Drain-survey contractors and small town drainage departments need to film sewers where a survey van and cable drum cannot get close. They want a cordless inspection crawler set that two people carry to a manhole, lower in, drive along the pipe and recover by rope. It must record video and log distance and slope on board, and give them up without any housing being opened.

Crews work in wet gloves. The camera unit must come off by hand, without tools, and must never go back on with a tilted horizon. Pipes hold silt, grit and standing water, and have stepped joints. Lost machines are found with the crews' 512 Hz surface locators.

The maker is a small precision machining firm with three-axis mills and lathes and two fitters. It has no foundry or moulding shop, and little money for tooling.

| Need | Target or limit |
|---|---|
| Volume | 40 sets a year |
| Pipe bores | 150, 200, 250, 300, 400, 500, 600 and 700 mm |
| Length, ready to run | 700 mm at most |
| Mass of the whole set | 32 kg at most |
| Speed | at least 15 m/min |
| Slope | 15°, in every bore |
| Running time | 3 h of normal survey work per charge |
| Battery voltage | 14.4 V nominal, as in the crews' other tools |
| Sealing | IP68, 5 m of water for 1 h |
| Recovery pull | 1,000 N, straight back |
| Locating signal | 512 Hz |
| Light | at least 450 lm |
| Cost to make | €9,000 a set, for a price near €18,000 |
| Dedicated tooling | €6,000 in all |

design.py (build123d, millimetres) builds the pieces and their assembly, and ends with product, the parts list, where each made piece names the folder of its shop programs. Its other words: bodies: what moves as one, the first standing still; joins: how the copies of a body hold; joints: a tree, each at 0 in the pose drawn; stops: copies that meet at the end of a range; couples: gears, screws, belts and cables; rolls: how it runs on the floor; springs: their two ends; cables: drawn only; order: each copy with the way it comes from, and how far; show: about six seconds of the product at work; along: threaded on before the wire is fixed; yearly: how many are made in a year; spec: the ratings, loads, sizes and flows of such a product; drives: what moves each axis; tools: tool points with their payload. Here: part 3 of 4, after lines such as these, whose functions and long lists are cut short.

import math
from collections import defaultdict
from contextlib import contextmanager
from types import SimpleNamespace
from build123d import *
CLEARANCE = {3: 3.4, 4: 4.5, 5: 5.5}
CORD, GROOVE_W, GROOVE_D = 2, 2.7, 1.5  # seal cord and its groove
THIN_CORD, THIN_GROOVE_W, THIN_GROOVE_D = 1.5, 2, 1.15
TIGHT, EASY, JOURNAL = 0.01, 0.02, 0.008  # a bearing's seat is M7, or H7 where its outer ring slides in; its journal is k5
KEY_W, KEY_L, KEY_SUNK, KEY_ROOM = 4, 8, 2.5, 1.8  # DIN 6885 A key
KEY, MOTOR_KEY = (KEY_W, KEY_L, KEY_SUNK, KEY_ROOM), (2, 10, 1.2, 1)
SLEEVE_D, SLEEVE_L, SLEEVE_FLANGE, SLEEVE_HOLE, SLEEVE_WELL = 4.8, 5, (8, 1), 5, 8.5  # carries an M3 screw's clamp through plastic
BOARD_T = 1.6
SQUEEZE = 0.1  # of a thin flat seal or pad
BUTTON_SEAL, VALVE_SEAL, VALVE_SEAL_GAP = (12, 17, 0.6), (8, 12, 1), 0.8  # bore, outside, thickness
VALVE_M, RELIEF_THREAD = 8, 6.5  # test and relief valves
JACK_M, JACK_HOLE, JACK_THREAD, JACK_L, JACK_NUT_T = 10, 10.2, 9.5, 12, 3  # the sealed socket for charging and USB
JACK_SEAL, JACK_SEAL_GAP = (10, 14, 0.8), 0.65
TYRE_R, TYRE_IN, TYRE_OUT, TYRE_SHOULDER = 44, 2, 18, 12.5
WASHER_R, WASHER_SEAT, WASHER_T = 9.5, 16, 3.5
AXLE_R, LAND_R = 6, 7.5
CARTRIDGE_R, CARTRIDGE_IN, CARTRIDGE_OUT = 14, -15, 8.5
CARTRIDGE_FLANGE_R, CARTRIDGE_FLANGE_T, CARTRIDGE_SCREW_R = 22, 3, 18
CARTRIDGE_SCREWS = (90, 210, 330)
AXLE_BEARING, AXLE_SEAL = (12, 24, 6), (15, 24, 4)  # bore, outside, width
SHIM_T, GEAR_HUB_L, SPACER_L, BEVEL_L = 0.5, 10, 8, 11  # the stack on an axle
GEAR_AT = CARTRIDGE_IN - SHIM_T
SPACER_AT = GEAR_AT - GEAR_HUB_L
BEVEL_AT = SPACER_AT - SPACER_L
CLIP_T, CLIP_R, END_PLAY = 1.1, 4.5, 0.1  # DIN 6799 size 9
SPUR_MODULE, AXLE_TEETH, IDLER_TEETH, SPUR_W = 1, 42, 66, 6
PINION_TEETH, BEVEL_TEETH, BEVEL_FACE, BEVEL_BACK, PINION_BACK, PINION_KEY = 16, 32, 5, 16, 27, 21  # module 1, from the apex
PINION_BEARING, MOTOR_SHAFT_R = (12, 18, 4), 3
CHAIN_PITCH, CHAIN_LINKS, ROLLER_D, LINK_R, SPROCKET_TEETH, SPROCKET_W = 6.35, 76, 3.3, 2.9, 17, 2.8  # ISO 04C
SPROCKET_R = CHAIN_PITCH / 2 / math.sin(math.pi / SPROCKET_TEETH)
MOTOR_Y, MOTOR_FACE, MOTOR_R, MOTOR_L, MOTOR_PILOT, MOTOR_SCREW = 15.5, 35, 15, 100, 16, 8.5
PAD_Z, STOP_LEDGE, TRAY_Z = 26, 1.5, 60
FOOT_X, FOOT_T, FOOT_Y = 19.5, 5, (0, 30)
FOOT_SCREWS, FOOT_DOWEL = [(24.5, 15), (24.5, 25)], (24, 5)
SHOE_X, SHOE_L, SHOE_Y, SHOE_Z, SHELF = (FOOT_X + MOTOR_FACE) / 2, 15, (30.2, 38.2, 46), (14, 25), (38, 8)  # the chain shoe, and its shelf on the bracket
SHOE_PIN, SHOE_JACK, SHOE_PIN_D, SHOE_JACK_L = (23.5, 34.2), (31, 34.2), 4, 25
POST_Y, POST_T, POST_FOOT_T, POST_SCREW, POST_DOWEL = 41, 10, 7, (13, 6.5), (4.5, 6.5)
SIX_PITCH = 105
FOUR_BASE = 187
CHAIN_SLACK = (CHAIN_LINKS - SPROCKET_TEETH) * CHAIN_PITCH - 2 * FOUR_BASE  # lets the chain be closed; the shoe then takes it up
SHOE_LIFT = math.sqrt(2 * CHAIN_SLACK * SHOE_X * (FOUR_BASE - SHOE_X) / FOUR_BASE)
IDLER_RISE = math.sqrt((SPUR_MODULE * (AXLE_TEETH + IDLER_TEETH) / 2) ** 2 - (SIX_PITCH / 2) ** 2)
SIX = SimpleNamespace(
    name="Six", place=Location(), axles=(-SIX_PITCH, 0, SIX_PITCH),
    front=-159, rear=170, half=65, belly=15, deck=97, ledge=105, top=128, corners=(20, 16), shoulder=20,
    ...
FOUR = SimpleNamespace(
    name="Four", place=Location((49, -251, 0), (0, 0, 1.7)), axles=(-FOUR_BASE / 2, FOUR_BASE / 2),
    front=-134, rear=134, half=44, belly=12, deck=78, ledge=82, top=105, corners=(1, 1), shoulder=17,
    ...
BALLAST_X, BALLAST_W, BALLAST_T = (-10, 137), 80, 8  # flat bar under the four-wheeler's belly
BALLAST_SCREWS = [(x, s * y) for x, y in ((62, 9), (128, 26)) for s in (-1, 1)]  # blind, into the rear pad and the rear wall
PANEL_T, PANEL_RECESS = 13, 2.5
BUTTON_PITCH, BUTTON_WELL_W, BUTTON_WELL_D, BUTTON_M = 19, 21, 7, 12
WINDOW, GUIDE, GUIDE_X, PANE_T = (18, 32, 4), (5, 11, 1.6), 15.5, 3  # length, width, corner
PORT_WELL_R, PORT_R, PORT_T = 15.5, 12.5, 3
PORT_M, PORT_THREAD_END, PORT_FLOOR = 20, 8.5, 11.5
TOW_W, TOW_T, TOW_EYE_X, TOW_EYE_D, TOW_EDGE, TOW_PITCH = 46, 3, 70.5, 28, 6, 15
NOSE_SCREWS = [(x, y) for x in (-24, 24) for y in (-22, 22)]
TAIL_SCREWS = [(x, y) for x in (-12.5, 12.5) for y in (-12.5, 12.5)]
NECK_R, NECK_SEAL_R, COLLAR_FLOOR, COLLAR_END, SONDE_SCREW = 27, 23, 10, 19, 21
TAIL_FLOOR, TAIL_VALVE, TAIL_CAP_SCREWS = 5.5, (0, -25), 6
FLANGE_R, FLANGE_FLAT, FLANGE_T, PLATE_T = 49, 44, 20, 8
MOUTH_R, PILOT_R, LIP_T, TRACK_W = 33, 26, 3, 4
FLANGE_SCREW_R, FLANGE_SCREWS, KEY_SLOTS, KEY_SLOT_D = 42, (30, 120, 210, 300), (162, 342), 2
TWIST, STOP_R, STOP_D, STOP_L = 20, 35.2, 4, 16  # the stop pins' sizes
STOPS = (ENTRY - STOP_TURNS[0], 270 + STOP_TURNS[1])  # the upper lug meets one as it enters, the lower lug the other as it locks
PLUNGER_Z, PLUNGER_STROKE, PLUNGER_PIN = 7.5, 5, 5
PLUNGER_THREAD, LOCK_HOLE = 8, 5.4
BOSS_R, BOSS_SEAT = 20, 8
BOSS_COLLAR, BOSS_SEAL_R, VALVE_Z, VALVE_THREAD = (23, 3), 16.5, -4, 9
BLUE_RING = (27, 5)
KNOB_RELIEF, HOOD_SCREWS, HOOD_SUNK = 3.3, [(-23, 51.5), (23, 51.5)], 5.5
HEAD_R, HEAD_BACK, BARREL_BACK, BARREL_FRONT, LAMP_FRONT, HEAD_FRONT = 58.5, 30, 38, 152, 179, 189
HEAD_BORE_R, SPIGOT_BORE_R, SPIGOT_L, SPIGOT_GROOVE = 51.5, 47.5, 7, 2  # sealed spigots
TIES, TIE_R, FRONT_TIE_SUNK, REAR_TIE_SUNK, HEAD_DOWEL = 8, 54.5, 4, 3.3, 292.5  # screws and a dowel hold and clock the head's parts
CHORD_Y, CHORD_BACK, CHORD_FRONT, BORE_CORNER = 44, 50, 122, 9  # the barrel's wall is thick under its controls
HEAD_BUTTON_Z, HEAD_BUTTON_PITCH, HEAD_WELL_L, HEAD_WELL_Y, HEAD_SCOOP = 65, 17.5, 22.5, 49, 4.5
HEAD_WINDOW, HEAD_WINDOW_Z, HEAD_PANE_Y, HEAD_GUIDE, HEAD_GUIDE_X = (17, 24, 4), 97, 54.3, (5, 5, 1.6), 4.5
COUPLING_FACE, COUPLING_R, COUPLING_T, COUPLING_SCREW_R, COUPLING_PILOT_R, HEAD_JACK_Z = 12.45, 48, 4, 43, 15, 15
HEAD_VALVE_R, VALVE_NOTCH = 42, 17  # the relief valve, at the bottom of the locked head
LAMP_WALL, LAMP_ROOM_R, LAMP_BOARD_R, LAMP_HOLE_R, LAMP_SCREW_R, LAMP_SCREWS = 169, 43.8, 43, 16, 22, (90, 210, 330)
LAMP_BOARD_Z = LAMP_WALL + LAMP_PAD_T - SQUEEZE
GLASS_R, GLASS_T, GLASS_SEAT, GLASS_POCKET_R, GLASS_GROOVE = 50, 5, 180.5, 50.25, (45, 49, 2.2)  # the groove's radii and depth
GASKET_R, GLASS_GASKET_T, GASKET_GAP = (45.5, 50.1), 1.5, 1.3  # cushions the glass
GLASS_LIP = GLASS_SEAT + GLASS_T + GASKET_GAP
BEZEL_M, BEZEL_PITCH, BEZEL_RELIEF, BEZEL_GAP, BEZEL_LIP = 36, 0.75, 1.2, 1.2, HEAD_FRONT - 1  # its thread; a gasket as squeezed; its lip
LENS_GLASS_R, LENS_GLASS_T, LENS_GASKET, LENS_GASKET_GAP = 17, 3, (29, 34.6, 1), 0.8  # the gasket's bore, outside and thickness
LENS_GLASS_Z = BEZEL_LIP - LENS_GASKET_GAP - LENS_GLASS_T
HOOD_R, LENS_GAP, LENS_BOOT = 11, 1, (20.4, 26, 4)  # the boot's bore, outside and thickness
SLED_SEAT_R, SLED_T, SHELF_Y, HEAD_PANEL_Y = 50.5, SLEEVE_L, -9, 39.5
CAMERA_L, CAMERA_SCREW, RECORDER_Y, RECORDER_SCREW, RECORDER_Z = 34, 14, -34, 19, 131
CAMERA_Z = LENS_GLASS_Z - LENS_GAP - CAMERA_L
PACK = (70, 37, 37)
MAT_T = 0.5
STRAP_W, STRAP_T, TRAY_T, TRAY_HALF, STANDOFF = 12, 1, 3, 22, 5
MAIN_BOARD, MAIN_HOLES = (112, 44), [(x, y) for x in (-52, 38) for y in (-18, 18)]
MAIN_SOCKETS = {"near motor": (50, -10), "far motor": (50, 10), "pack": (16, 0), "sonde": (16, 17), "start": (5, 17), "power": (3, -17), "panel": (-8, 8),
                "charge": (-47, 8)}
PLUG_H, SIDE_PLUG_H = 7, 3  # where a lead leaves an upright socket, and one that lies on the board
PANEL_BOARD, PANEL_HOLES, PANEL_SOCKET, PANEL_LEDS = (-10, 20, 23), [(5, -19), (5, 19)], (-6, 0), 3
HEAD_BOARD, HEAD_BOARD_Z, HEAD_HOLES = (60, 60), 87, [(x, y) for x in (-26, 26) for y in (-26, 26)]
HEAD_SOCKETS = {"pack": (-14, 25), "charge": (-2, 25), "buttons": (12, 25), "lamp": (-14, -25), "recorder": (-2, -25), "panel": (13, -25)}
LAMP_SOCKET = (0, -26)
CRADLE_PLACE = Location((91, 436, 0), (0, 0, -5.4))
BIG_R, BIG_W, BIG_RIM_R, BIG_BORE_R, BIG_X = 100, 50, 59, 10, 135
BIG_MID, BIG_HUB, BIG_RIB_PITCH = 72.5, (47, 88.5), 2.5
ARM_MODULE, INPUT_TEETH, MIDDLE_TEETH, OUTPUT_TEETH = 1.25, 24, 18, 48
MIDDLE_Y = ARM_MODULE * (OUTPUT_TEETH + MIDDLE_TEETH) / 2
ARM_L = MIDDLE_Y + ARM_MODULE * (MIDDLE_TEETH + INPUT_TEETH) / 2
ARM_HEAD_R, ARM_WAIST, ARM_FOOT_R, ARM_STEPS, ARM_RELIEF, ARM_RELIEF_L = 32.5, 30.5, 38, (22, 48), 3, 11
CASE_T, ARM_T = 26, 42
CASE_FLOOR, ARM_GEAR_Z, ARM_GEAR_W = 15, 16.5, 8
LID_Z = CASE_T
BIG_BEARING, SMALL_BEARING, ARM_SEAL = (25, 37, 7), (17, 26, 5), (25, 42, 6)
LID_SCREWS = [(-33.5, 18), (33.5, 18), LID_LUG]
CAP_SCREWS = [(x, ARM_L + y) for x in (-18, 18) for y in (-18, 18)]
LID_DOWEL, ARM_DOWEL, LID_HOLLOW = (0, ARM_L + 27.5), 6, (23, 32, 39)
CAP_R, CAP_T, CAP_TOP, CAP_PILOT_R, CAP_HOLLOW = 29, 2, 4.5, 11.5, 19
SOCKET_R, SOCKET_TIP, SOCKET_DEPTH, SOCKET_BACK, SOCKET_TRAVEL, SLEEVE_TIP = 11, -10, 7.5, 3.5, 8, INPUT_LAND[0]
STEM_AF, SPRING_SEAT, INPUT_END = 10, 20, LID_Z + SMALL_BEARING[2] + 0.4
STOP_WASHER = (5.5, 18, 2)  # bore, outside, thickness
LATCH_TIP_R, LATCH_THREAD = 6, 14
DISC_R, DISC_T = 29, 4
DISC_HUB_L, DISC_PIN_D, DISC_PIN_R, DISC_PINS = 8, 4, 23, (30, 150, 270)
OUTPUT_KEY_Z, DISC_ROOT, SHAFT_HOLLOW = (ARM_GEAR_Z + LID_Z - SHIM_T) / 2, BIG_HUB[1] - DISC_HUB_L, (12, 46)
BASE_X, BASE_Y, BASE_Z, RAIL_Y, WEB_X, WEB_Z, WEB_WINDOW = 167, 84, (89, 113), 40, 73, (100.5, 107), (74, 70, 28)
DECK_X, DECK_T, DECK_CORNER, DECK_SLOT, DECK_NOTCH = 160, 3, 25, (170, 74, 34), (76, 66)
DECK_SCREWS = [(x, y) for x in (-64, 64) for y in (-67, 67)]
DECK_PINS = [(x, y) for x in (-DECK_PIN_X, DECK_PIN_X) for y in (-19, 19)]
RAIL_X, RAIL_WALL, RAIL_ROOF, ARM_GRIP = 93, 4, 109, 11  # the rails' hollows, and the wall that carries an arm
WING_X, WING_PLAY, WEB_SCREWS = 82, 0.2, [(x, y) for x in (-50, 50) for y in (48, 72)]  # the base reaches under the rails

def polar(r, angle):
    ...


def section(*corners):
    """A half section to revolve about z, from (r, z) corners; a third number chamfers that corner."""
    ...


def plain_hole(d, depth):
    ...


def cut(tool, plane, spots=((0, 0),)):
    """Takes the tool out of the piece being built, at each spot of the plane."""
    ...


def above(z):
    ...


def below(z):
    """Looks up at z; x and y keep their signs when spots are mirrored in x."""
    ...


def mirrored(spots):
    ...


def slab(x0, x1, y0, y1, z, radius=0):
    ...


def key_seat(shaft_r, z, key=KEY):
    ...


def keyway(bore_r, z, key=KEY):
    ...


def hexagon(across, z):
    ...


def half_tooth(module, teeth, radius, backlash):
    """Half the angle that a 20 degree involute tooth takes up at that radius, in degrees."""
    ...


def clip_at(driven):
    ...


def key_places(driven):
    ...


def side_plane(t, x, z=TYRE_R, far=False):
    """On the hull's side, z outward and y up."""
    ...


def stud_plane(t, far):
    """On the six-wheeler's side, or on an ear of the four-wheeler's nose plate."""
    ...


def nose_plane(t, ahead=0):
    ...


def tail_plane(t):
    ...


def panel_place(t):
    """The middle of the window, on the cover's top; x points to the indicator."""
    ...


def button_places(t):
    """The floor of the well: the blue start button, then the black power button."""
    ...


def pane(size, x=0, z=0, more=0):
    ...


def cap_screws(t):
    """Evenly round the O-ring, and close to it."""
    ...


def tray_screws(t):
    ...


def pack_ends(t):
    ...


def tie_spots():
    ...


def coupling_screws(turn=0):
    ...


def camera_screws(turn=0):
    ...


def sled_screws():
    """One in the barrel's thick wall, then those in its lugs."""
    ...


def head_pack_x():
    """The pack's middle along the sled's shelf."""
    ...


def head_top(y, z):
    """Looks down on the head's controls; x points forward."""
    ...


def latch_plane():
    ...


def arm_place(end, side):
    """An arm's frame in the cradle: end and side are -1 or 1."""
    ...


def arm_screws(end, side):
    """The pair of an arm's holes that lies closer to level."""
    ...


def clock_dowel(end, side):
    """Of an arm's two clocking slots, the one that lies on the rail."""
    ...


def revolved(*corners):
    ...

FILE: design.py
def make_e_clip():
    """Open toward -y."""
    with BuildPart() as clip:
        with BuildSketch():
            Circle(9.25)
            Circle(CLIP_R, mode=Mode.SUBTRACT)
            Polygon((-3.8, 0), (-3.8, -3), (-5, -10), (5, -10), (3.8, -3), (3.8, 0), align=None, mode=Mode.SUBTRACT)
        extrude(amount=CLIP_T)
    return clip.part


def parallel_key(key):
    wide, _, sunk, _ = key
    with BuildPart() as part:
        extrude(key_seat(sunk, 0, key), wide)
    return part.part


def bevel(teeth, mate, bore_r, hub_r, back, front, turn):
    """A stock straight bevel gear of module 1; the origin is its apex."""
    cone, angle = math.hypot(teeth, mate) / 2, math.atan2(teeth, mate)
    virtual, small = teeth / math.cos(angle), 1 - BEVEL_FACE / cone

    def spot(rise, side=0, scale=1):
        around = side * math.radians(half_tooth(1, virtual, virtual / 2 + rise, 0.16)) / math.cos(angle)
        r = teeth / 2 + rise * math.cos(angle)
        return Vector(r * math.cos(around), r * math.sin(around), mate / 2 - rise * math.sin(angle)) * scale

    heel, toe = spot(-1.25), spot(-1.25, 0, small)
    rises = (-1.5, -0.5, 0, 0.5, 0.95)
    corners = [spot(r, -1) for r in rises] + [spot(r, 1) for r in rises[::-1]]
    along = Vector(math.sin(angle), 0, math.cos(angle))
    tooth = Solid.make_loft([Wire.make_polygon([c * (reach / c.dot(along)) for c in corners]) for reach in (cone * small, cone)], ruled=True)
    rim = spot(-2.6)
    with BuildPart() as gear:
        revolve(section((bore_r, front), (toe.X - 1.2, front), (toe.X, toe.Z), (heel.X, heel.Z), (rim.X, rim.Z), (hub_r, rim.Z + 0.5), (hub_r, back), (bore_r, back)), Axis.Z)
        add([tooth.rotate(Axis.Z, (k + turn) * 360 / teeth) for k in range(teeth)])
    return gear.part


def make_bevel_wheel():
    with BuildPart() as wheel:
        add(bevel(BEVEL_TEETH, PINION_TEETH, AXLE_R, 11, BEVEL_BACK, BEVEL_BACK - BEVEL_L, 0))
        extrude(keyway(AXLE_R, 0), BEVEL_BACK, mode=Mode.SUBTRACT)
    return wheel.part


def make_bevel_pinion():
    """Its hub runs in a bearing."""
    bore, hub = MOTOR_SHAFT_R + 0.01, (PINION_BEARING[0] + TIGHT) / 2
    with BuildPart() as pinion:
        add(bevel(PINION_TEETH, BEVEL_TEETH, bore, 6.8, FOOT_X, 11.6, 0.5))
        revolve(section((bore, FOOT_X), (hub, FOOT_X), (hub, PINION_BACK, 0.4), (bore, PINION_BACK, 0.3)), Axis.Z)
        extrude(keyway(MOTOR_SHAFT_R, 0, MOTOR_KEY), PINION_BACK, mode=Mode.SUBTRACT)
    return pinion.part


def chain_loop(more=0):
    """What lies within the chain's pitch line, and more: round both sprockets, and over the shoe."""
    with BuildSketch() as sketch:
        Polygon((0, 0), (FOUR_BASE, 0), (FOUR_BASE - SHOE_X, SHOE_LIFT), align=None)
        offset(amount=SPROCKET_R + more)
    return sketch.sketch


def make_chain():
    """From a sprocket at the origin to one on +x; z = 0 is its middle plane."""
    wrap, run, line, pins = SPROCKET_TEETH / 2, FOUR_BASE / CHAIN_PITCH, chain_loop().wires()[0], []
    for k in range(CHAIN_LINKS):
        if k < 2 * wrap + run:
            x, y = polar(SPROCKET_R, 90 + 180 * (min(k, wrap) + max(k - wrap - run, 0)) / wrap)
            pins.append((x + CHAIN_PITCH * min(max(k - wrap, 0), run), y))
        else:
            pins.append(tuple(line.closest_points((pins[-1][0] - CHAIN_PITCH, pins[-1][1], 0))[0])[:2])
    with BuildPart() as chain:
        with BuildSketch(above(1.6), Plane.XY.offset(-3.3)):
            add(chain_loop(2.2) - chain_loop(-2.2))
            with Locations(pins):
                Circle(LINK_R)
        extrude(amount=1.7)
        with BuildSketch(above(-1.6)):
            with Locations(pins):
                Circle(ROLLER_D / 2)
        extrude(amount=3.2)
    return chain.part


def make_gearmotor():
    """Planetary gearbox, motor and encoder; z = 0 is its mounting face."""
    with BuildPart() as motor:
        revolve(section((3.05, -2), (MOTOR_PILOT / 2 - 0.02, -2, 0.3), (MOTOR_PILOT / 2 - 0.02, 0), (MOTOR_R, 0, 0.4), (MOTOR_R, 36), (MOTOR_R - 0.6, 36), (MOTOR_R - 0.6, 88),
                        (MOTOR_R - 1.5, 88), (MOTOR_R - 1.5, MOTOR_L, 1), (0, MOTOR_L), (0, 10.1), (5.1, 10.1), (5.1, 7.9), (3.05, 7.9)), Axis.Z)
        cut(plain_hole(3, 6), below(0), [(x, y) for x in (-MOTOR_SCREW, MOTOR_SCREW) for y in (-MOTOR_SCREW, MOTOR_SCREW)])
    return motor.part


def make_gearmotor_shaft():
    with BuildPart() as shaft:
        revolve(section((0, -22), (MOTOR_SHAFT_R, -22, 0.4), (MOTOR_SHAFT_R, 8), (5, 8), (5, 10), (0, 10)), Axis.Z)  # it ends in the planet carrier
        extrude(key_seat(MOTOR_SHAFT_R, PINION_KEY - MOTOR_FACE, (MOTOR_KEY[0] - 2 * TIGHT, *MOTOR_KEY[1:])), MOTOR_SHAFT_R, mode=Mode.SUBTRACT)  # P9
    return shaft.part


def battery_pack(start, end):
    with BuildPart() as pack:
        with BuildSketch(Plane.YZ):
            with Locations((0, PACK[2] / 2)):
                RectangleRounded(PACK[1], PACK[2], 6)
        extrude(amount=(end - start) / 2, both=True)
    return pack.part


def strap(under):
    """Round a pack and the thickness of tray under it."""
    with BuildPart() as part:
        with BuildSketch(Plane.YZ) as band:
            with Locations((0, -under)):
                Rectangle(PACK[1], PACK[2] + under, align=(Align.CENTER, Align.MIN))
            fillet(band.vertices().group_by(Axis.Y)[-1], 6)
            inside = band.sketch_local
            offset(amount=STRAP_T)
            add(inside, mode=Mode.SUBTRACT)
        extrude(amount=STRAP_W / 2, both=True)
    return part.part


def make_button_body():
    """z = 0 is the panel's face; its seal lies between that and its flange."""
    flange = BUTTON_SEAL[2] - SQUEEZE
    with BuildPart() as body:
        revolve(section((0, -12), (5.2, -12), (5.2, -8), (BUTTON_M / 2, -8), (BUTTON_M / 2, flange), (8.6, flange), (8.6, 2.5, 0.7), (6.6, 2.5), (6.6, 1), (0, 1)), Axis.Z)
        for x in (-2.5, 2.5):
            extrude(slab(x - 0.25, x + 0.25, -1.2, 1.2, -12), -3)
    return body.part


def make_button_cap():
    with BuildPart() as cap:
        with BuildSketch(Plane.XZ):
            with BuildLine():
                Polyline((0, 5.5), (0, 1), (6.5, 1), (6.5, 4))
                TangentArc((0, 5.5), (6.5, 4), tangent=(1, 0))
            make_face()
        revolve(axis=Axis.Z)
    return cap.part


def make_plunger_body():
    with BuildPart() as body:
        revolve(section((0, -PLUNGER_THREAD), (4, -PLUNGER_THREAD, 0.4), (4, 0), (5, 0), (5, 10), (0, 10)), Axis.Z)
        extrude(hexagon(13, 0), 4)
        cut(plain_hole(PLUNGER_PIN + 0.1, 10 + PLUNGER_THREAD), above(10))
    return body.part


def make_plunger_knob():
    tip = PILOT_R - FLANGE_FLAT - PLUNGER_STROKE + 1
    return revolved((0, tip), (PLUNGER_PIN / 2, tip, 0.6), (PLUNGER_PIN / 2, 10), (5.1, 10), (5.1, 5.5), (7, 5.5), (7.5, 9.5), (10.4, 11.5), (10.4, 14.5, 0.6), (0, 14.5))


def make_latch_body():
    with BuildPart() as body:
        revolve(section((0, -LATCH_THREAD), (4, -LATCH_THREAD, 0.4), (4, 0), (3.5, 0), (3.5, 8), (0, 8)), Axis.Z)
        extrude(hexagon(10, 0), 3)
        cut(plain_hole(PLUNGER_PIN + 0.1, 8 + LATCH_THREAD), above(8))
    return body.part


def make_latch_knob():
    tip = LATCH_TIP_R - ARM_HEAD_R
    return revolved((0, tip), (PLUNGER_PIN / 2, tip, 0.5), (PLUNGER_PIN / 2, 8), (3.6, 8), (3.6, 4), (5, 4), (5, 8), (7, 9.5), (7, 12, 0.6), (0, 12))


def make_relief_valve():
    """z = 0 is the face under its hexagon; it vents round its cap."""
    with BuildPart() as valve:
        revolve(section((0, -1), (2, -1), (2, -RELIEF_THREAD), (VALVE_M / 2, -RELIEF_THREAD, 0.4), (VALVE_M / 2, 0), (3.5, 0), (3.5, 4), (5.5, 4), (5.5, 6.5, 0.8), (0, 6.5)), Axis.Z)
        extrude(hexagon(12, 0), 3)
    return valve.part


def make_test_valve():
    with BuildPart() as valve:
        revolve(section((0, -VALVE_THREAD), (4, -VALVE_THREAD, 0.4), (4, 0), (3.85, 0), (3.85, 12, 0.4), (2.5, 12), (2.5, 8), (0.9, 8), (0.9, 11.5), (0, 11.5)), Axis.Z)
        extrude(hexagon(12, 0), 3)
    return valve.part


def make_charge_jack():
    """Potted, and tight without its plug; z = 0 is the face under its flange."""
    with BuildPart() as jack:
        revolve(section((0, -JACK_L), (3.5, -JACK_L), (3.5, -JACK_THREAD), (JACK_M / 2, -JACK_THREAD, 0.4), (JACK_M / 2, 0), (7, 0), (7, 2, 0.4), (3.6, 2), (3.6, -4), (0, -4)), Axis.Z)
        extrude(slab(-0.5, 0.5, 2.8, 4, -4), 6)  # keys the plug
        with BuildSketch(above(-4)):
            with GridLocations(2.4, 2.4, 2, 2):
                Circle(0.45)
        extrude(amount=3.5)
    return jack.part


def make_jack_nut():
    with BuildPart() as nut:
        extrude(hexagon(14, 0), JACK_NUT_T)
        cut(plain_hole(JACK_M, JACK_NUT_T), above(JACK_NUT_T))
    return nut.part


def make_display():
    with BuildPart() as display:
        extrude(pane((12, 20, 0.5)), 4)
    return display.part


def make_sonde():
    with BuildPart() as sonde:
        extrude(pane((34, 16, 3)), 14)
        extrude(pane((2 * SONDE_SCREW + 8, 8, 3)), 2)
        cut(plain_hole(CLEARANCE[3], 2), above(2), [(-SONDE_SCREW, 0), (SONDE_SCREW, 0)])
    return sonde.part


def make_camera():
    """Its lens hood stands in the boot, just behind the lens's own glass."""
    front = CAMERA_L
    with BuildPart() as camera:
        extrude(pane((2 * CAMERA_SCREW + 7, 2 * CAMERA_SCREW + 7, 2)), BOARD_T)
        revolve(section((0, BOARD_T), (8, BOARD_T), (8, 14), (7, 14), (7, 24), (HOOD_R, 27), (HOOD_R, front, 0.8), (9, front), (8, front - 2.5), (4, front - 1), (0, front - 0.5)), Axis.Z)
        cut(plain_hole(3.2, BOARD_T), above(BOARD_T), camera_screws())
    return camera.part


def make_recorder():
    with BuildPart() as recorder:
        extrude(pane((2 * RECORDER_SCREW + 7, 24, 2)), BOARD_T)
        extrude(pane((30, 22, 1)), 7)
        cut(plain_hole(3.2, BOARD_T), above(BOARD_T), [(-RECORDER_SCREW, 0), (RECORDER_SCREW, 0)])
    return recorder.part


def make_big_tyre():
    """z = 0 is its middle plane."""
    w, r = BIG_W / 2, BIG_RIM_R
    with BuildPart() as tyre:
        with BuildSketch(Plane.XZ):
            with BuildLine():
                wall = Polyline((BIG_R, 0), (r - 8, 0), (r - 8, w - 9), (r, w - 6), (r, w - 3), (r + 3, w - 1.5), (r + 9, w - 1.5), (r + 11, w), (BIG_R - 19, w), (BIG_R - 18, w - 1))
                shoulder = ThreePointArc(wall @ 1, (BIG_R - 7.5, w - 4.5), (BIG_R - 1.5, w - 13))
                TangentArc((BIG_R, 0), shoulder @ 1, tangent=(0, 1))
            make_face()
            with Locations((BIG_R - 0.3, 3.5), (BIG_R - 1, 10.5)):  # grooves round the tread
                Circle(1.2, mode=Mode.SUBTRACT)
            with Locations([shoulder @ (k * BIG_RIB_PITCH / shoulder.length) for k in (1, 2, 3)]):  # fine ribs round the sidewall
                Circle(0.7)
            mirror(about=Plane.XZ)
        revolve(axis=Axis.Z)
    return tyre.part


def make_big_wheel_centre():  # as it is fitted: hub faced to length, and drilled for the disc's pins
    w, r, (inner, outer) = BIG_W / 2, BIG_RIM_R, [z - BIG_MID for z in BIG_HUB]
    rim = [(r - 10.5, 2), (r - 10.5, w - 7.5), (r - 2.5, w - 4.5), (r - 2.5, w - 2.5), (r, w - 2.5), (r, w - 6), (r - 8, w - 9)]
    with BuildPart() as centre:
        revolve(section((BIG_BORE_R, inner, 0.5), (DISC_R - 2, inner), (DISC_R - 2, -2), *[(a, -b) for a, b in rim], *rim[::-1],
                        (DISC_R - 2, 2), (DISC_R - 2, outer), (BIG_BORE_R, outer, 0.5)), Axis.Z)
        for k in range(6):
            extrude(slab(DISC_R - 3, r - 10, -1.2, 1.2, 0).rotate(Axis.Z, 60 * k + 30), outer - 1, both=True)
        cut(plain_hole(DISC_PIN_D + 0.1, 14), above(outer), [polar(DISC_PIN_R, 60 * k + 30) for k in range(6)])
    return centre.part


# ---------------------------------------------------------------- how the pieces go together
PLACES, BODIES, ORDER = defaultdict(list), defaultdict(list), [[]]
JOINS, JOINTS, COUPLES, END_STOPS, SPRINGS, DRIVES, WHEELS, CABLES = ([] for _ in range(8))
FLIP = Rot(0, 180, 0)  # turns z round and keeps y


def point(frame, *local):
    return [round(v, 4) for v in (frame * Pos(*local)).position]


def heading(frame, local):
    return [round(v, 6) for v in (frame * Pos(*local)).position - frame.position]


def copy(piece, place, body):
    PLACES[piece].append(place)
    BODIES[body].append(f"{piece}-{len(PLACES[piece])}")
    return BODIES[body][-1]


def put(names, frame, *moves, **words):
    """One step of the assembly. The moves lead from its place outward, in that frame; a plain number runs along z."""
    path = [heading(frame, m if isinstance(m, tuple) else (0, 0, m)) for m in moves]
    if len(path) == 1:
        travel = math.hypot(*path[0])
        words.update({"from": [round(v / travel, 6) for v in path[0]], "travel": round(travel, 1)})
    elif path:
        words["path"] = path
    ORDER[-1].append({"put": names, **words})


def fit(piece, place, body, *moves, **joins):
    """Places a copy and puts it in; press="Post-1" joins it so."""
    name = copy(piece, place, body)
    put([name], place, *moves)
    JOINS.extend([name, other, kind] for kind, other in joins.items())
    return name


def fit_each(piece, frame, spots, body, *moves, **joins):
    names = [copy(piece, frame * Pos(*spot), body) for spot in spots]
    put(names, frame, *moves)
    JOINS.extend([name, other, kind] for name in names for kind, other in joins.items())
    return names


def fit_unit(fixed, moving, place, bodies, *moves):
    """The two parts of a bought unit."""
    names = [copy(piece, place, body) for piece, body in zip((fixed, moving), bodies)]
    put(names, place, *moves)
    return names


def fit_bearing(size, place, housing, bodies, *moves):
    outer, inner = fit_unit(f"Bearing {size} outer", f"Bearing {size} inner", place, bodies, *moves)
    JOINS.append([outer, housing, "press"])
    return inner


def press_bearing_on(size, place, shaft, bodies, *moves):
    """Onto its shaft, on the bench; its outer ring later slides into the seat."""
    _, inner = fit_unit(f"Bearing {size} outer", f"Bearing {size} inner", place, bodies, *moves)
    JOINS.append([inner, shaft, "press"])


@contextmanager
def group(name, frame, *moves, **words):
    """What is built aside first, and then put in as one."""
    ORDER.append([])
    yield
    steps = ORDER.pop()
    ORDER[-1].append({"group": name, "steps": steps})
    put([f"@{name}"], frame, *moves, **words)


def joint(body, on, frame, kind="hinge", **words):
    """A joint about or along the frame's z, named after the body that it moves."""
    JOINTS.append({"name": body, "type": kind, "on": on, "moves": body, "at": point(frame, 0, 0, 0), "axis": heading(frame, (0, 0, 1)), **words})


def couple(follows, drive, between, **words):
    COUPLES.append({"follows": follows, "drive": drive, "between": between, **words})


def in_mesh(turn, teeth, mate, toward):
    """How far a gear of mate teeth is turned to mesh with one that is turned by turn, and from which it lies toward."""
    return (toward + 180 + (toward - turn) * teeth / mate + 180 / mate) % (360 / mate)


def lead(body, frame, d, *corners):
    """A cable along these corners, each rounded to three diameters."""
    corners, through = [Vector(c) for c in corners], []
    ways = [(b - a).normalized() for a, b in zip(corners, corners[1:])]
    for k, corner in enumerate(corners):
        before, after = ways[max(k - 1, 0)], ways[min(k, len(ways) - 1)]
        back = 3.05 * d * math.tan(math.radians(before.get_angle(after)) / 2)
        for spot, way in ((corner - before * back, before), (corner + after * back, after)):
            if not through or (spot - through[-1][0]).length > 1.5:
                through.append((spot, way))
    CABLES.append({"d": d, "finish": "black plastic", "through": [[body, point(frame, *spot), heading(frame, tuple(way))] for spot, way in through]})


def lead_to_socket(body, frame, d, socket_at, *corners):
    """Runs level from its last corner, and down into an upright socket."""
    lead(body, frame, d, *corners, (*socket_at[:2], corners[-1][2]), socket_at)


def fit_sleeved_screws(seat_place, spots, body, way):
    """Through plastic that lies on metal at seat_place."""
    fit_each("Screw sleeve", seat_place, spots, body, way)
    fit_each("Cap screw M3x12", seat_place * Pos(0, 0, SLEEVE_L + SLEEVE_FLANGE[1]), spots, body, way)


def fit_button(switch, cap, place, body):
    fit("Button seal", place * Pos(0, 0, -SQUEEZE / 2), body, 15)
    fit_unit(switch, cap, place, (body, body), 35)


def fit_valve(valve, seat_place, body):
    fit("Valve seal", seat_place * Pos(0, 0, (VALVE_SEAL_GAP - VALVE_SEAL[2]) / 2), body, 25)
    fit(valve, seat_place * Pos(0, 0, VALVE_SEAL_GAP), body, 30)


def fit_jack(floor, wall, body):
    fit("Socket seal", floor * Pos(0, 0, (JACK_SEAL_GAP - JACK_SEAL[2]) / 2), body, 25)
    fit("Charge socket", floor * Pos(0, 0, JACK_SEAL_GAP), body, 35)
    fit("Socket nut", floor * Pos(0, 0, -wall - JACK_NUT_T), body, -35)


def fit_axle(name, frame, turn, driven, body):
    """The sealed axle unit, built on the bench and screwed into the hull's side."""
    turning, wide = frame * Rot(0, 0, turn), AXLE_BEARING[2]
    with group(f"{name} unit", frame, 70):
        cartridge = fit("Cartridge", frame, body)
        fit("Cartridge O-ring", frame * Pos(0, 0, CARTRIDGE_IN / 2), body, -15)
        races = [fit_bearing(6901, frame * Pos(0, 0, -wide), cartridge, (body, name), 25)]
        fit("Bearing spacer", frame * Pos(0, 0, CARTRIDGE_IN + wide), name, -20)
        races.append(fit_bearing(6901, frame * Pos(0, 0, CARTRIDGE_IN), cartridge, (body, name), -15))  # by a tool that bears on both rings
        shaft = fit("Drive axle" if driven else "Axle", turning, name, 70)  # while a tube backs the inboard inner ring
        JOINS.extend([race, shaft, "press"] for race in races)
        fit("Axle seal", frame * Pos(0, 0, CARTRIDGE_OUT - 2 * AXLE_SEAL[2]), body, 25, press=cartridge)
        fit("Axle seal", frame * Pos(0, 0, CARTRIDGE_OUT) * FLIP, body, -25, press=cartridge)
        fit("Axle shim", frame * Pos(0, 0, GEAR_AT), name, -45)
        fit("Key", turning * Pos(0, AXLE_R - KEY_SUNK, key_places(driven)[0]), name, (0, 30, 0), press=shaft)
    fit_each("Countersunk screw M3x8", frame * Pos(0, 0, CARTRIDGE_FLANGE_T), [polar(CARTRIDGE_SCREW_R, a) for a in CARTRIDGE_SCREWS], body, 30)
    joint(name, body, frame)
    return shaft


def fit_axle_stack(t, name, turning, shaft, driven):
    """What goes on an axle inside the hull. Gives its gear or sprocket, and its bevel wheel."""
    end, up = clip_at(driven) - CLIP_T - 2.3, (0, 80, 0)
    gear = copy("Axle gear" if t is SIX else "Sprocket", turning * Pos(0, 0, GEAR_AT) * FLIP, name)
    put([gear], turning, end - GEAR_AT, up)
    wheel = None
    if driven:
        fit("Axle spacer", turning * Pos(0, 0, BEVEL_AT), name, end - SPACER_AT, up)
        fit("Key", turning * Pos(0, AXLE_R - KEY_SUNK, key_places(driven)[1]), name, up, press=shaft)
        apex = turning * Pos(0, 0, MOTOR_Y - t.half)
        wheel = copy("Bevel wheel", apex if t is SIX else apex * FLIP, name)
        put([wheel], turning, end - BEVEL_AT, up)
    fit("E-clip", turning * Pos(0, 0, clip_at(driven) - CLIP_T), name, up)
    return gear, wheel


def fit_wheel(name, turning):
    with group(f"{name} wheel", turning, 30):
        hub = fit("Hub", turning, name)
        tyre = fit("Tyre", turning, name, 30, overmould=hub)
    fit("Hub washer", turning * Pos(0, 0, WASHER_SEAT), name, 20)
    fit("Countersunk screw M5x12", turning * Pos(0, 0, WASHER_SEAT + WASHER_T), name, 30)
    WHEELS.append([name, tyre])


def fit_idler(name, side, x, turn, shell, body):
    foot = side * Pos(x, -POST_Y, PAD_Z)
    frame = side * Plane.XZ.offset(POST_Y).location * Pos(x, TYRE_R + IDLER_RISE)
    fit_each("Dowel 3x10", foot * Pos(0, POST_DOWEL[1], -5), [(-POST_DOWEL[0], 0), (POST_DOWEL[0], 0)], body, 90, press=shell)
    with group(f"{name} unit", foot, 90):
        post = fit("Idler post", foot, body)
        with group(f"{name} gear", frame, 20):
            gear = fit("Idler gear", frame * Pos(0, 0, SIX.half - POST_Y + GEAR_AT - SPUR_W) * Rot(0, 0, turn), name)
            fit("Gear bush", frame, name, 20, press=gear)
        fit("Idler pin", frame, body, 30, press=post)
    fit_each("Cap screw M3x12", foot * Pos(0, POST_SCREW[1], POST_FOOT_T), [(-POST_SCREW[0], 0), (POST_SCREW[0], 0)], body, 90)
    joint(name, body, frame)
    return gear


def fit_motor(t, name, side, axle, wheel, shell, body):
    foot = side * Pos(t.axles[0], -MOTOR_Y, PAD_Z)
    apex = foot * Plane(origin=(0, 0, TYRE_R - PAD_Z), x_dir=(0, 1, 0), z_dir=(1, 0, 0)).location
    fit("Dowel 3x10", foot * Pos(*FOOT_DOWEL, -7), body, 90, press=shell)
    with group(f"{name} unit", foot, (8, 0, 0), 90):
        bracket = fit("Motor bracket", foot, body)
        race = fit_bearing(6701, apex * Pos(0, 0, FOOT_X), bracket, (body, name), -15)
        pinion = fit("Bevel pinion", apex, name, -30, press=race)  # the inner ring is backed through the motor's pilot bore
        with group(f"{name} gearmotor", apex, 40):
            motor = fit_unit("Gearmotor", "Gearmotor shaft", apex * Pos(0, 0, MOTOR_FACE), (body, name))
            fit("Motor key", apex * Pos(0, MOTOR_SHAFT_R - MOTOR_KEY[2], PINION_KEY), name, (0, 20, 0), press=motor[1])
        fit_each("Button screw M3x20", apex * Pos(0, 0, FOOT_X) * FLIP, [(x, y) for x in (-MOTOR_SCREW, MOTOR_SCREW) for y in (-MOTOR_SCREW, MOTOR_SCREW)], body, 35)
        if t is FOUR:
            fit("Dowel 4x30", foot * Pos(*SHOE_PIN), body, 40, press=bracket)
            fit("Chain shoe", foot, body, 30)
            fit("Set screw M4x25", foot * Pos(*SHOE_JACK, SHELF[1] + SHOE_JACK_L), body, 35)
    fit_each("Cap screw M4x10", foot * Pos(0, 0, FOOT_T), FOOT_SCREWS, body, 90)
    joint(name, body, apex)
    couple(name, axle, [pinion, wheel], ratio=BEVEL_TEETH / PINION_TEETH * (-1 if t is SIX else 1))
    DRIVES.append({"joint": axle, "by": motor, "rated": 2.3, "peak": 3.1, "speed": 420, "brake": False})


def fit_drive_train(t, shell, body):
    """Both sides are alike, turned half round: the near motor drives the front axle, the far one the rear. Gives each axle's name and frame."""
    ends = ("front", "middle", "rear") if t is SIX else ("front", "rear")
    sides = [(f"{body} near", t.place, ends), (f"{body} far", t.place * Rot(0, 0, 180), ends[::-1])]
    lean, turns, idler_turns = math.degrees(math.atan2(IDLER_RISE, SIX_PITCH / 2)), [0], []
    if t is SIX:
        for _ in t.axles[1:]:
            idler_turns.append(in_mesh(turns[-1], AXLE_TEETH, IDLER_TEETH, lean))
            turns.append(in_mesh(idler_turns[-1], IDLER_TEETH, AXLE_TEETH, -lean))
    else:
        turns.append((180 + 180 * CHAIN_SLACK / CHAIN_PITCH) / SPROCKET_TEETH)
    idlers = {(label, k): fit_idler(f"{label} idler {k + 1}", side, t.axles[k] + SIX_PITCH / 2, turn, shell, body) for label, side, _ in sides for k, turn in enumerate(idler_turns)}
    axles, gears, wheels = {}, {}, {}
    for k, (x, turn) in enumerate(zip(t.axles, turns)):
        for label, side, names in sides:
            name, frame = f"{label} {names[k]}", side * side_plane(t, x).location
            axles[name] = frame * Rot(0, 0, turn)
            gears[name], wheels[name] = fit_axle_stack(t, name, axles[name], fit_axle(name, frame, turn, k == 0, body), k == 0)
    for label, side, names in sides:
        fit_motor(t, f"{label} motor", side, f"{label} {names[0]}", wheels[f"{label} {names[0]}"], shell, body)
    for label, side, names in sides:
        names = [f"{label} {name}" for name in names]
        for k, (first, second) in enumerate(zip(names, names[1:])):
            if t is SIX:
                couple(f"{label} idler {k + 1}", first, [idlers[label, k], gears[first]], ratio=-AXLE_TEETH / IDLER_TEETH)
                couple(second, f"{label} idler {k + 1}", [gears[second], idlers[label, k]], ratio=-IDLER_TEETH / AXLE_TEETH)
            else:
                chain = copy("Chain", axles[first] * Pos(0, 0, GEAR_AT - SPROCKET_W / 2), body)
                put([chain], side, in_place="opened")
                couple(second, first, [gears[second], gears[first]], belt=chain)
    return axles

def fit_nose(t, body):
    nose = t.place * nose_plane(t, PLATE_T).location
    fit("Boss O-ring", nose * Pos(0, 0, -PLATE_T - GROOVE_D / 2), body, 15)
    with group(f"{body} nose boss", nose, 40):
        boss = fit("Nose boss", nose, body)
        fit_valve("Test valve", nose * Pos(0, 0, VALVE_Z), body)
    fit(f"{t.name} nose plate", nose, body, 40)
    fit_each("Cap screw M4x10", nose * Pos(0, 0, -4.1), NOSE_SCREWS, body, 40)
    if t is FOUR:
        fit_each("Cap screw M4x10", nose * Pos(0, 0, -HOOD_SUNK), HOOD_SCREWS, body, 40)
    fit("Blue seal", nose * Pos(0, 0, BOSS_SEAT + BLUE_RING[1] / 2), body, 15, press=boss)
    with group(f"{body} nose flange", nose, 30):
        flange = fit("Nose flange", nose, body)
        pins = fit_each("Dowel 4x16", nose * Pos(0, 0, 0.5), [polar(STOP_R, a) for a in STOPS], body, -25, press=flange)  # shut in by lip and nose plate
    fit_each("Cap screw M3x20", nose * Pos(0, 0, FLANGE_T - 6), [polar(FLANGE_SCREW_R, a) for a in FLANGE_SCREWS], body, 40)
    return nose, pins


def fit_lock(nose, body):
    frame = nose * Plane(origin=(0, FLANGE_FLAT, PLUNGER_Z), z_dir=(0, 1, 0)).location
    unit = fit_unit("Lock plunger", "Lock knob", frame, (body, f"{body} lock"), 45)
    joint(f"{body} lock", body, frame, "slide", range=[0, PLUNGER_STROKE], holds_by=unit)
    return unit[1]


def fit_tail(t, body):
    tail = t.place * tail_plane(t).location
    with group(f"{body} tail collar", tail, 30):
        fit(f"{t.name} tail collar", tail, body)
        fit("Neck O-ring", tail * Pos(0, 0, GROOVE_D / 2), body, -10)
    fit_each("Cap screw M4x16", tail * Pos(0, 0, COLLAR_FLOOR), TAIL_SCREWS, body, 40)
    fit("Sonde", tail * Pos(0, 0, COLLAR_FLOOR), body, 30)
    fit_each("Cap screw M3x6", tail * Pos(0, 0, COLLAR_FLOOR + 2), [(-SONDE_SCREW, 0), (SONDE_SCREW, 0)], body, 30)
    fit(f"{t.name} tail O-ring", tail * Pos(0, 0, COLLAR_END - GROOVE_D / 2), body, 15)
    fit(f"{t.name} tail cap", tail * Pos(0, 0, COLLAR_END), body, 20)
    fit_sleeved_screws(tail * Pos(0, 0, COLLAR_END), cap_screws(t), body, 45)
    fit_valve("Relief valve", tail * Pos(*TAIL_VALVE, COLLAR_END + t.cap_l), body)


def fit_pack(pack_name, place, strap_name, strap_places, holder, body):
    pack = fit(pack_name, place, body, 70)
    for strap_place in strap_places:
        band = copy(strap_name, strap_place, body)
        put([band], strap_place, in_place="tied")
        JOINS.extend([[band, pack, "tie"], [band, holder, "tie"]])


def fit_panel_board(frame, body, way):
    with group(f"{body} panel", frame, way):
        board = fit("Panel board", frame, body)
        fit("Display", frame * Pos(0, 0, BOARD_T), body, 10, solder=board)


def fit_tray(t, body):
    frame = t.place * Pos(0, 0, TRAY_Z)
    holder = fit(f"{t.name} tray", frame, body, 60)
    fit_each("Countersunk screw M3x8", frame * Pos(0, 0, TRAY_T), tray_screws(t), body, 60)
    board = frame * Pos(t.board_x, 0, TRAY_T + STANDOFF)
    fit("Main board", board, body, 60)
    fit_each("Tapping screw", board * Pos(0, 0, BOARD_T), MAIN_HOLES, body, 60)
    for x in t.straps:
        fit("Pack mat", frame * Pos(x, 0, TRAY_T), body, 60)
    bed = frame * Pos(0, 0, TRAY_T + MAT_T)
    fit_pack(t.pack, bed * Pos(sum(pack_ends(t)) / 2, 0), "Pack strap", [bed * Pos(x, 0) for x in t.straps], holder, body)


def fit_cover(t, body):
    panel, port = t.place * panel_place(t), t.place * Pos(t.port_x, 0, t.top)
    fit(f"{t.name} cover seal", t.place * Pos(0, 0, t.deck - GROOVE_D / 2), body, 40)
    with group(f"{body} cover", t.place, 60):
        cover = fit(f"{t.name} cover", t.place, body)
        fit("Window", panel * Pos(0, 0, -PANE_T), body, 15, glue=cover)
        fit("Light guide", panel * Pos(GUIDE_X, 0, -PANE_T), body, 15, glue=cover)
        board = panel * Pos(0, 0, -PANEL_T - BOARD_T)
        fit_panel_board(board, body, -40)
        fit_each("Button screw M3x6", board * Rot(180, 0, 0), PANEL_HOLES, body, 40)
        for place, switch, cap in zip(button_places(t), ("Button body", "Power button body"), ("Blue button", "Black button")):
            fit_button(switch, cap, t.place * place, body)
        fit_jack(port * Pos(0, 0, -PORT_FLOOR), PANEL_T - PORT_FLOOR, body)
        fit("Port O-ring", port * Pos(0, 0, -PORT_T - THIN_GROOVE_D / 2), body, 15)
        fit("Port cap", port * Pos(0, 0, -PORT_T), body, 20)
    fit_each(f"Cap screw M3x{t.ledge - t.deck + 6}", t.place * Pos(0, 0, t.ledge), t.lid_screws, body, 50)


def fit_tow_plate(t, body):
    frame = t.place * Pos(t.tow[0], 0, t.tow[1])
    fit("Tow plate", frame, body, 20)
    fit_each("Cap screw M4x10", frame * Pos(0, 0, TOW_T), [(0, k * TOW_PITCH) for k in (-1, 0, 1)], body, 30)


def wire_tractor(t, body):
    top = TRAY_Z + TRAY_T + STANDOFF + BOARD_T
    sockets = {name: (t.board_x + x, y, top + PLUG_H) for name, (x, y) in MAIN_SOCKETS.items()}
    edge, level, valley = t.board_x + MAIN_BOARD[0] / 2, top + SIDE_PLUG_H, TRAY_Z - 3.5
    for s, name in ((1, "near motor"), (-1, "far motor")):  # back along the valley between the motors, and up through the tray
        end, y = s * (t.axles[0] + MOTOR_FACE + MOTOR_L), sockets[name][1]
        rise = [(t.slot_x + 7, -1.6, valley), (t.slot_x - 3, y, level)] if s > 0 else [(t.slot_x + 8, 1.6, valley), (t.slot_x + 8, y, level)]
        lead(body, t.place, 2.8, (end, -s * MOTOR_Y, TYRE_R), (end + s * 11, -s * MOTOR_Y, TYRE_R), (end + s * 11, -s * 1.6, valley), *rise, (edge, y, level))
    lead_to_socket(body, t.place, 2.8, sockets["pack"], t.pack_way)
    _, y, z = t.sonde_way[-1]
    lead_to_socket(body, t.place, 2, sockets["sonde"], (t.rear + COLLAR_FLOOR, *t.sonde_way[0][1:]), *t.sonde_way, (edge - 15, y, z))
    for place, name in zip(button_places(t), ("start", "power")):
        lead_to_socket(body, t.place, 1.6, sockets[name], point(place, 0, 0, -14), *t.loops[name])
    lead_to_socket(body, t.place, 2, sockets["charge"], (t.port_x, 0, t.top - PORT_FLOOR - 10.5), *t.loops["charge"])
    x, y, z = sockets["panel"]
    for s in (-1, 1):  # the supply's cores, and the signals'
        mouth = [point(panel_place(t), PANEL_BOARD[0] - out, 1.8 * s, -PANEL_T - BOARD_T - SIDE_PLUG_H) for out in (0, 8)]
        lead_to_socket(body, t.place, 1.5, (x - 2 * s, y, z), *mouth, *[(a, b, c + 0.9 * s) for a, b, c in t.loops["panel"]])


def fit_tractor(t, body):
    shell = fit(f"{t.name} hull", t.place, body, *([] if t is SIX else [150]))
    if t is FOUR:
        fit("Ballast", t.place * Pos(0, 0, t.belly), body, -20)
        fit_each("Countersunk screw M4x16", t.place * below(t.belly - BALLAST_T).location, mirrored(BALLAST_SCREWS), body, 30)
    axles = fit_drive_train(t, shell, body)
    fit_tail(t, body)
    fit_tray(t, body)
    fit_cover(t, body)
    nose = fit_nose(t, body)
    fit_tow_plate(t, body)
    for far in (False, True):
        fit("Lifting stud", t.place * stud_plane(t, far).location, body, 25)
    for name, turning in axles.items():
        fit_wheel(name, turning)
    wire_tractor(t, body)
    return nose


def fit_sled(head):
    shelf, arms = head * head_top(SHELF_Y, HEAD_BOARD_Z).location, head * head_top(HEAD_PANEL_Y - BOARD_T, HEAD_WINDOW_Z).location
    with group("sled", head, 120):
        sled = fit("Head sled", head, "head")
        bed = shelf * Pos(head_pack_x(), 0) * FLIP
        fit_pack("Battery pack", bed, "Head pack strap", [bed], sled, "head")
        board = shelf * Pos(0, 0, TRAY_T + STANDOFF)
        fit("Head board", board, "head", 3, (-80, 0, 0))
        fit_each("Tapping screw", board * Pos(0, 0, BOARD_T), HEAD_HOLES, "head", 60)
        fit_panel_board(arms, "head", 25)
        fit_each("Tapping screw", arms * Pos(0, 0, BOARD_T), PANEL_HOLES, "head", 25)
        fit("Recorder", head * Pos(0, RECORDER_Y, RECORDER_Z), "head", 30)
        fit_each("Tapping screw", head * Pos(0, RECORDER_Y, RECORDER_Z + BOARD_T), [(-RECORDER_SCREW, 0), (RECORDER_SCREW, 0)], "head", 30)
        fit("Camera", head * Pos(0, 0, CAMERA_Z) * Rot(0, 0, -TWIST), "head", 20)
        fit_each("Tapping screw", head * Pos(0, 0, CAMERA_Z + BOARD_T), camera_screws(-TWIST), "head", 45)
    fit_sleeved_screws(head * Pos(0, 0, CHORD_FRONT), sled_screws(), "head", 70)


def fit_port(head):
    """The lamp's glass, with the lens's port clamped through it; built face down on the bench."""
    with group("port", head, 20):
        fit("Lens bezel", head, "head")
        for gasket, thick, gap, glass, z, glass_t in (("Lens gasket", LENS_GASKET[2], LENS_GASKET_GAP, "Lens glass", LENS_GLASS_Z, LENS_GLASS_T),
                                                      ("Bezel gasket", GLASS_GASKET_T, BEZEL_GAP, "Port glass", GLASS_SEAT, GLASS_T)):
            fit(gasket, head * Pos(0, 0, z + glass_t + (gap - thick) / 2), "head", -15)
            fit(glass, head * Pos(0, 0, z), "head", -15)
            fit(gasket, head * Pos(0, 0, z - (gap + thick) / 2), "head", -15)
        with group("lens tube", head, -15):
            fit("Lens tube", head, "head")
            fit("Lens boot", head * Pos(0, 0, LENS_GLASS_Z - LENS_BOOT[2]), "head", 10)


def wire_head(head):
    frame, plug = head * head_top(0, 0).location, SHELF_Y + TRAY_T + STANDOFF + BOARD_T + PLUG_H
    sockets = {name: (HEAD_BOARD_Z + x, y, plug) for name, (x, y) in HEAD_SOCKETS.items()}
    lead_to_socket("head", frame, 2.8, sockets["pack"], (58, PACK[1] / 2, -30), (58, 37, -30), (58, 37, 18))
    tail = HEAD_JACK_Z - JACK_SEAL_GAP + JACK_L
    lead_to_socket("head", frame, 1.6, sockets["charge"], (tail, -1, 0), (42.5, -1, 0), (42.5, -1, -30), (42.5, 30, -30), (42.5, 30, 22))  # slack, to draw the coupling out
    lead("head", frame, 1.6, (tail, 1, 0), (45.5, 1, 0), (45.5, 1, -23), (45.5, 27, -23), (98, 27, -23), (106, 38, -20), (114, 38, 6), (135, 38, 6), (135, 33, RECORDER_Y + 7),
         (135, 15, RECORDER_Y + 7))  # USB, from the socket to the recorder
    for k in (-1, 0, 1):
        x, y, z = sockets["buttons"]
        lead_to_socket("head", frame, 1.6, (x - 4 * k, y, z), *[(HEAD_BUTTON_Z, k * HEAD_BUTTON_PITCH, height) for height in (HEAD_WELL_Y - 15, 25)])
    mouth, level = HEAD_WINDOW_Z + PANEL_BOARD[0], HEAD_PANEL_Y - BOARD_T - SIDE_PLUG_H
    lamp = LAMP_BOARD_Z + BOARD_T + SIDE_PLUG_H
    for s in (-1, 1):  # two leads side by side, to the panel, the lamp and the recorder
        x, y, z = sockets["panel"]
        lead_to_socket("head", frame, 1.5, (x + 2 * s, y, z), (mouth, 1.8 * s, level), (mouth - 9 + s, 1.8 * s, level), (mouth - 9 + s, 1.8 * s - 8, 20))
        x, y, z = sockets["lamp"]
        lead_to_socket("head", frame, 1.2, (x + s, y, z), (lamp, s, LAMP_SOCKET[1] + 5), (lamp, s, -13.4), (160, s, -13.4), (158.5 + s, -26, -8), (135, -36 + s, 14), (112, -36 + s, 18 + s))
        x, y, z = sockets["recorder"]
        lead_to_socket("head", frame, 1.5, (x + 2 * s, y, z), (135 + s, -15, RECORDER_Y + 7), (135 + s, -33, RECORDER_Y + 7), (135 + s, -38, 4 + s), (114, -40, 4 + s), (100 + 2 * s, -40, 22))
    edge, plug = polar(CAMERA_SCREW + 3.5, 270 - TWIST), (RECORDER_Y * math.tan(math.radians(TWIST)), RECORDER_Y)
    lead("head", frame, 0.3, (CAMERA_Z + 1, *edge), (CAMERA_Z + 1, *plug), (RECORDER_Z + 7, *plug))


def fit_head(nose, pins):
    head, seal = nose * Rot(0, 0, TWIST), SPIGOT_GROOVE + GROOVE_W / 2
    panes, well = head * head_top(HEAD_PANE_Y, HEAD_WINDOW_Z).location, head * head_top(HEAD_WELL_Y, HEAD_BUTTON_Z).location
    with group("head", nose, 40, turn={"at": point(nose, 0, 0, 0), "axis": heading(nose, (0, 0, 1)), "angle": -TWIST}):
        barrel = fit("Head barrel", head, "head")
        fit("Head window", panes, "head", 15, glue=barrel)
        for s, colour in ((-1, "Green"), (1, "White")):
            fit(f"{colour} head light guide", panes * Pos(GUIDE_X, s * HEAD_GUIDE_X), "head", 15, glue=barrel)
        for k, colour in enumerate(("Green", "Yellow", "Red"), -1):
            fit_button("Button body", f"{colour} button", well * Pos(0, k * HEAD_BUTTON_PITCH), "head")
        fit_sled(head)
        with group("lamp housing", head, 60):
            fit("Lamp housing", head, "head")
            fit("Head O-ring", head * Pos(0, 0, BARREL_FRONT - seal), "head", -15)
        fit("Lamp pad", head * Pos(0, 0, LAMP_WALL - SQUEEZE / 2), "head", 30)
        fit("Lamp board", head * Pos(0, 0, LAMP_BOARD_Z), "head", 30)
        fit_each("Button screw M3x6", head * Pos(0, 0, LAMP_BOARD_Z + BOARD_T), [polar(LAMP_SCREW_R, a) for a in LAMP_SCREWS], "head", 30)
        fit("Glass O-ring", head * Pos(0, 0, GLASS_SEAT - GLASS_GROOVE[2] / 2), "head", 15)
        fit_port(head)
        fit("Glass gasket", head * Pos(0, 0, GLASS_LIP - (GASKET_GAP + GLASS_GASKET_T) / 2), "head", 15)
        fit("Front ring", head, "head", 20)
        fit_each("Black cap screw M3x40", head * Pos(0, 0, HEAD_FRONT - FRONT_TIE_SUNK), tie_spots(), "head", 55)
        fit("Dowel 3x10", head * Pos(*polar(TIE_R, HEAD_DOWEL), BARREL_BACK - 5), "head", -15, press=barrel)
        with group("head rear cap", head, -30):
            fit("Head rear cap", head, "head")
            fit("Head O-ring", head * Pos(0, 0, BARREL_BACK + seal), "head", 15)
            fit_valve("Relief valve", nose * Pos(0, -HEAD_VALVE_R, HEAD_BACK) * FLIP, "head")  # a test valve takes its place for the leak test
        fit_each("Cap screw M3x12", head * Pos(0, 0, HEAD_BACK + REAR_TIE_SUNK) * FLIP, tie_spots(), "head", 30)
        with group("coupling", head, -20):
            coupling = fit("Head coupling", nose, "head")
            fit("Coupling O-ring", nose * Pos(0, 0, HEAD_BACK + 3), "head", 10)
            fit_jack(nose * Pos(0, 0, HEAD_JACK_Z) * FLIP, 5, "head")
        fit_each("Black cap screw M3x8", nose * Pos(0, 0, HEAD_BACK - COUPLING_T) * FLIP, coupling_screws(), "head", 35)
    knob = fit_lock(nose, "six")
    joint("head", "six", nose, range=[-TWIST, 0], after={"six lock": PLUNGER_STROKE}, holds_by=[knob, coupling])  # turned back, the head also pulls off forward
    END_STOPS.extend({"joint": "head", "at": at, "between": [coupling, pin]} for at, pin in zip((-TWIST, 0), pins))
    wire_head(head)


def fit_arm(label, end, side, rail):
    arm, body = CRADLE_PLACE * arm_place(end, side), "cradle"
    wheel, middle, drive, slide, latch = (f"{label} {part}" for part in ("wheel", "middle gear", "input", "socket", "latch"))
    top, between, latch_place = arm * Pos(0, ARM_L), arm * Pos(0, MIDDLE_Y), arm * latch_plane().location
    fit("Dowel 6x16", arm * Pos(0, 0, -10), body, 25, press=rail)
    fit_each("Dowel 4x16", arm * Pos(0, 0, -ARM_GRIP), clock_dowel(end, side), body, 25, press=rail)
    with group(f"{label} arm", arm, 30):
        case = fit("Gear case", arm, body)
        fit("Dowel 8x24", between * Pos(0, 0, CASE_FLOOR - 8), body, 30, press=case)
        fit("Dowel 3x10", arm * Pos(*LID_DOWEL, CASE_T - 6), body, 20, press=case)
        with group(f"{label} input unit", arm, 50):
            shaft = fit("Input shaft", top, drive)
            press_bearing_on(6805, top * Pos(0, 0, CASE_FLOOR - BIG_BEARING[2]), shaft, (body, drive), -25)
            press_bearing_on(6803, top * Pos(0, 0, LID_Z), shaft, (body, drive), 15)
            spring = fit("Socket spring", top * Pos(0, 0, SOCKET_BACK), drive, -30)
            with group(f"{label} socket unit", arm, -45):
                socket_copy = fit("Drive socket", top, slide)
                fit("Socket O-ring", top * Pos(0, 0, 0.5 + THIN_GROOVE_W / 2), slide, 10)
            washer = fit("Stop washer", top * Pos(0, 0, INPUT_END), slide, 10)
            fit("Button screw M5x10", top * Pos(0, 0, INPUT_END + STOP_WASHER[2]), slide, 20)
        with group(f"{label} output unit", arm, 35):
            axle_copy = fit("Wheel shaft", arm, wheel)
            fit("Key", arm * Pos(0, BIG_BEARING[0] / 2 - KEY_SUNK, OUTPUT_KEY_Z), wheel, (0, 15, 0), press=axle_copy)
            output = fit("Output gear", arm * Pos(0, 0, ARM_GEAR_Z), wheel, 80)
            fit("Output shim", arm * Pos(0, 0, LID_Z - SHIM_T), wheel, 70)
            press_bearing_on(6805, arm * Pos(0, 0, LID_Z), axle_copy, (body, wheel), 70)
            press_bearing_on(6803, arm * Pos(0, 0, CASE_FLOOR - SMALL_BEARING[2]), axle_copy, (body, wheel), -15)
        with group(f"{label} middle unit", arm, 30):
            gear = fit("Middle gear", between * Pos(0, 0, ARM_GEAR_Z), middle)
            fit("Gear bush", between * Pos(0, 0, CASE_FLOOR + 0.1), middle, 20, press=gear)
        fit("Case seal", arm * Pos(0, 0, CASE_T - THIN_GROOVE_D / 2), body, 70)
        lid = fit("Case lid", arm, body, 70)
        fit_each("Button screw M3x20", arm * Pos(0, 0, ARM_T), LID_SCREWS, body, 35)
        fit("End cap O-ring", top * Pos(0, 0, ARM_T - THIN_GROOVE_D / 2), body, 10)
        fit("End cap", top * Pos(0, 0, ARM_T), body, 15)
        fit_each("Cap screw M3x25", arm * Pos(0, 0, ARM_T + CAP_T), CAP_SCREWS, body, 40)
        fit("Arm seal", top, body, -25, press=case)
        fit("Arm seal", arm * Pos(0, 0, ARM_T) * FLIP, body, -60, press=lid)
        plunger = fit_unit("Latch plunger", "Latch knob", latch_place, (body, latch), 45)
    fit_each("Cap screw M5x20", arm * Pos(0, 0, -ARM_GRIP) * FLIP, mirrored(arm_screws(end, side)), body, 60)
    _, tyre = fit_unit("Large wheel centre", "Large tyre", arm * Pos(0, 0, BIG_MID), (wheel, wheel), 60)
    disc = arm * Pos(0, 0, BIG_HUB[1])
    fit("Wheel disc", disc, wheel, 30)
    fit("Countersunk screw M5x16", disc * Pos(0, 0, DISC_T), wheel, 30)
    for name, frame in ((drive, top), (middle, between), (wheel, arm)):
        joint(name, body, frame)
    joint(latch, body, latch_place, "slide", range=[0, PLUNGER_STROKE], holds_by=plunger)
    joint(slide, drive, top, "slide", range=[0, SOCKET_TRAVEL], after={latch: PLUNGER_STROKE}, holds_by=[plunger[1], washer])
    couple(middle, wheel, [gear, output], ratio=-OUTPUT_TEETH / MIDDLE_TEETH)
    couple(drive, middle, [shaft, gear], ratio=-MIDDLE_TEETH / INPUT_TEETH)
    END_STOPS.extend({"joint": slide, "at": at, "between": [moving, shaft]} for at, moving in ((0, washer), (SOCKET_TRAVEL, socket_copy)))
    SPRINGS.append({"copy": spring, "from": [drive, point(top, 0, 0, SPRING_SEAT)], "to": [slide, point(top, 0, 0, SOCKET_BACK)]})
    WHEELS.append([wheel, tyre])


def fit_cradle():
    """Each rail takes its arms while its inner side is free; the deck slides in under the sockets last."""
    fit("Cradle base", CRADLE_PLACE, "cradle", 100)
    for side, side_name in ((-1, "near"), (1, "far")):
        frame = CRADLE_PLACE * Rot(0, 0, 90 - 90 * side)
        with group(f"cradle {side_name} side", frame, 120):
            rail = fit("Cradle rail", frame, "cradle")
            for end, end_name in ((-1, "front"), (1, "rear")):
                fit_arm(f"cradle {side_name} {end_name}", end, side, rail)
        fit_each("Cap screw M4x12", frame * Pos(0, 0, WEB_Z[0]) * FLIP, WEB_SCREWS, "cradle", 35)
    deck = CRADLE_PLACE * Pos(0, 0, BASE_Z[1])
    with group("deck", deck, 2, (-2 * BASE_X - 80, 0, 0)):
        fit("Cradle deck", deck, "cradle")
        fit_each("Deck pin", deck * Pos(0, 0, DECK_T) * FLIP, DECK_PINS, "cradle", -20)
        fit_each("Lock nut M4", deck * FLIP, DECK_PINS, "cradle", 15)
    fit_each("Countersunk screw M4x8", deck * Pos(0, 0, DECK_T), DECK_SCREWS, "cradle", 25)


def fit_all():
    fit_head(*fit_tractor(SIX, "six"))
    for body, place in (("four", FOUR.place), ("cradle", CRADLE_PLACE)):
        joint(body, "six", place * Plane.YZ.location, "slide", range=[-300, 0], loose=True)
    fit_lock(fit_tractor(FOUR, "four")[0], "four")
    fit_cradle()


def all_arms(part, value):
    return {f"cradle {side} {end} {part}": value for side in ("near", "far") for end in ("front", "rear")}


def placed(piece, shape):
    return [place * shape for place in PLACES[piece]]


def made(folder, material, finish, **words):
    return {"folder": folder, "material": material, "finish": finish, **words}


def bought(name, material=None, finish=None, **words):
    return {"bought": name, **({"material": material} if material else {}), **({"finish": finish} if finish else {}), **words}
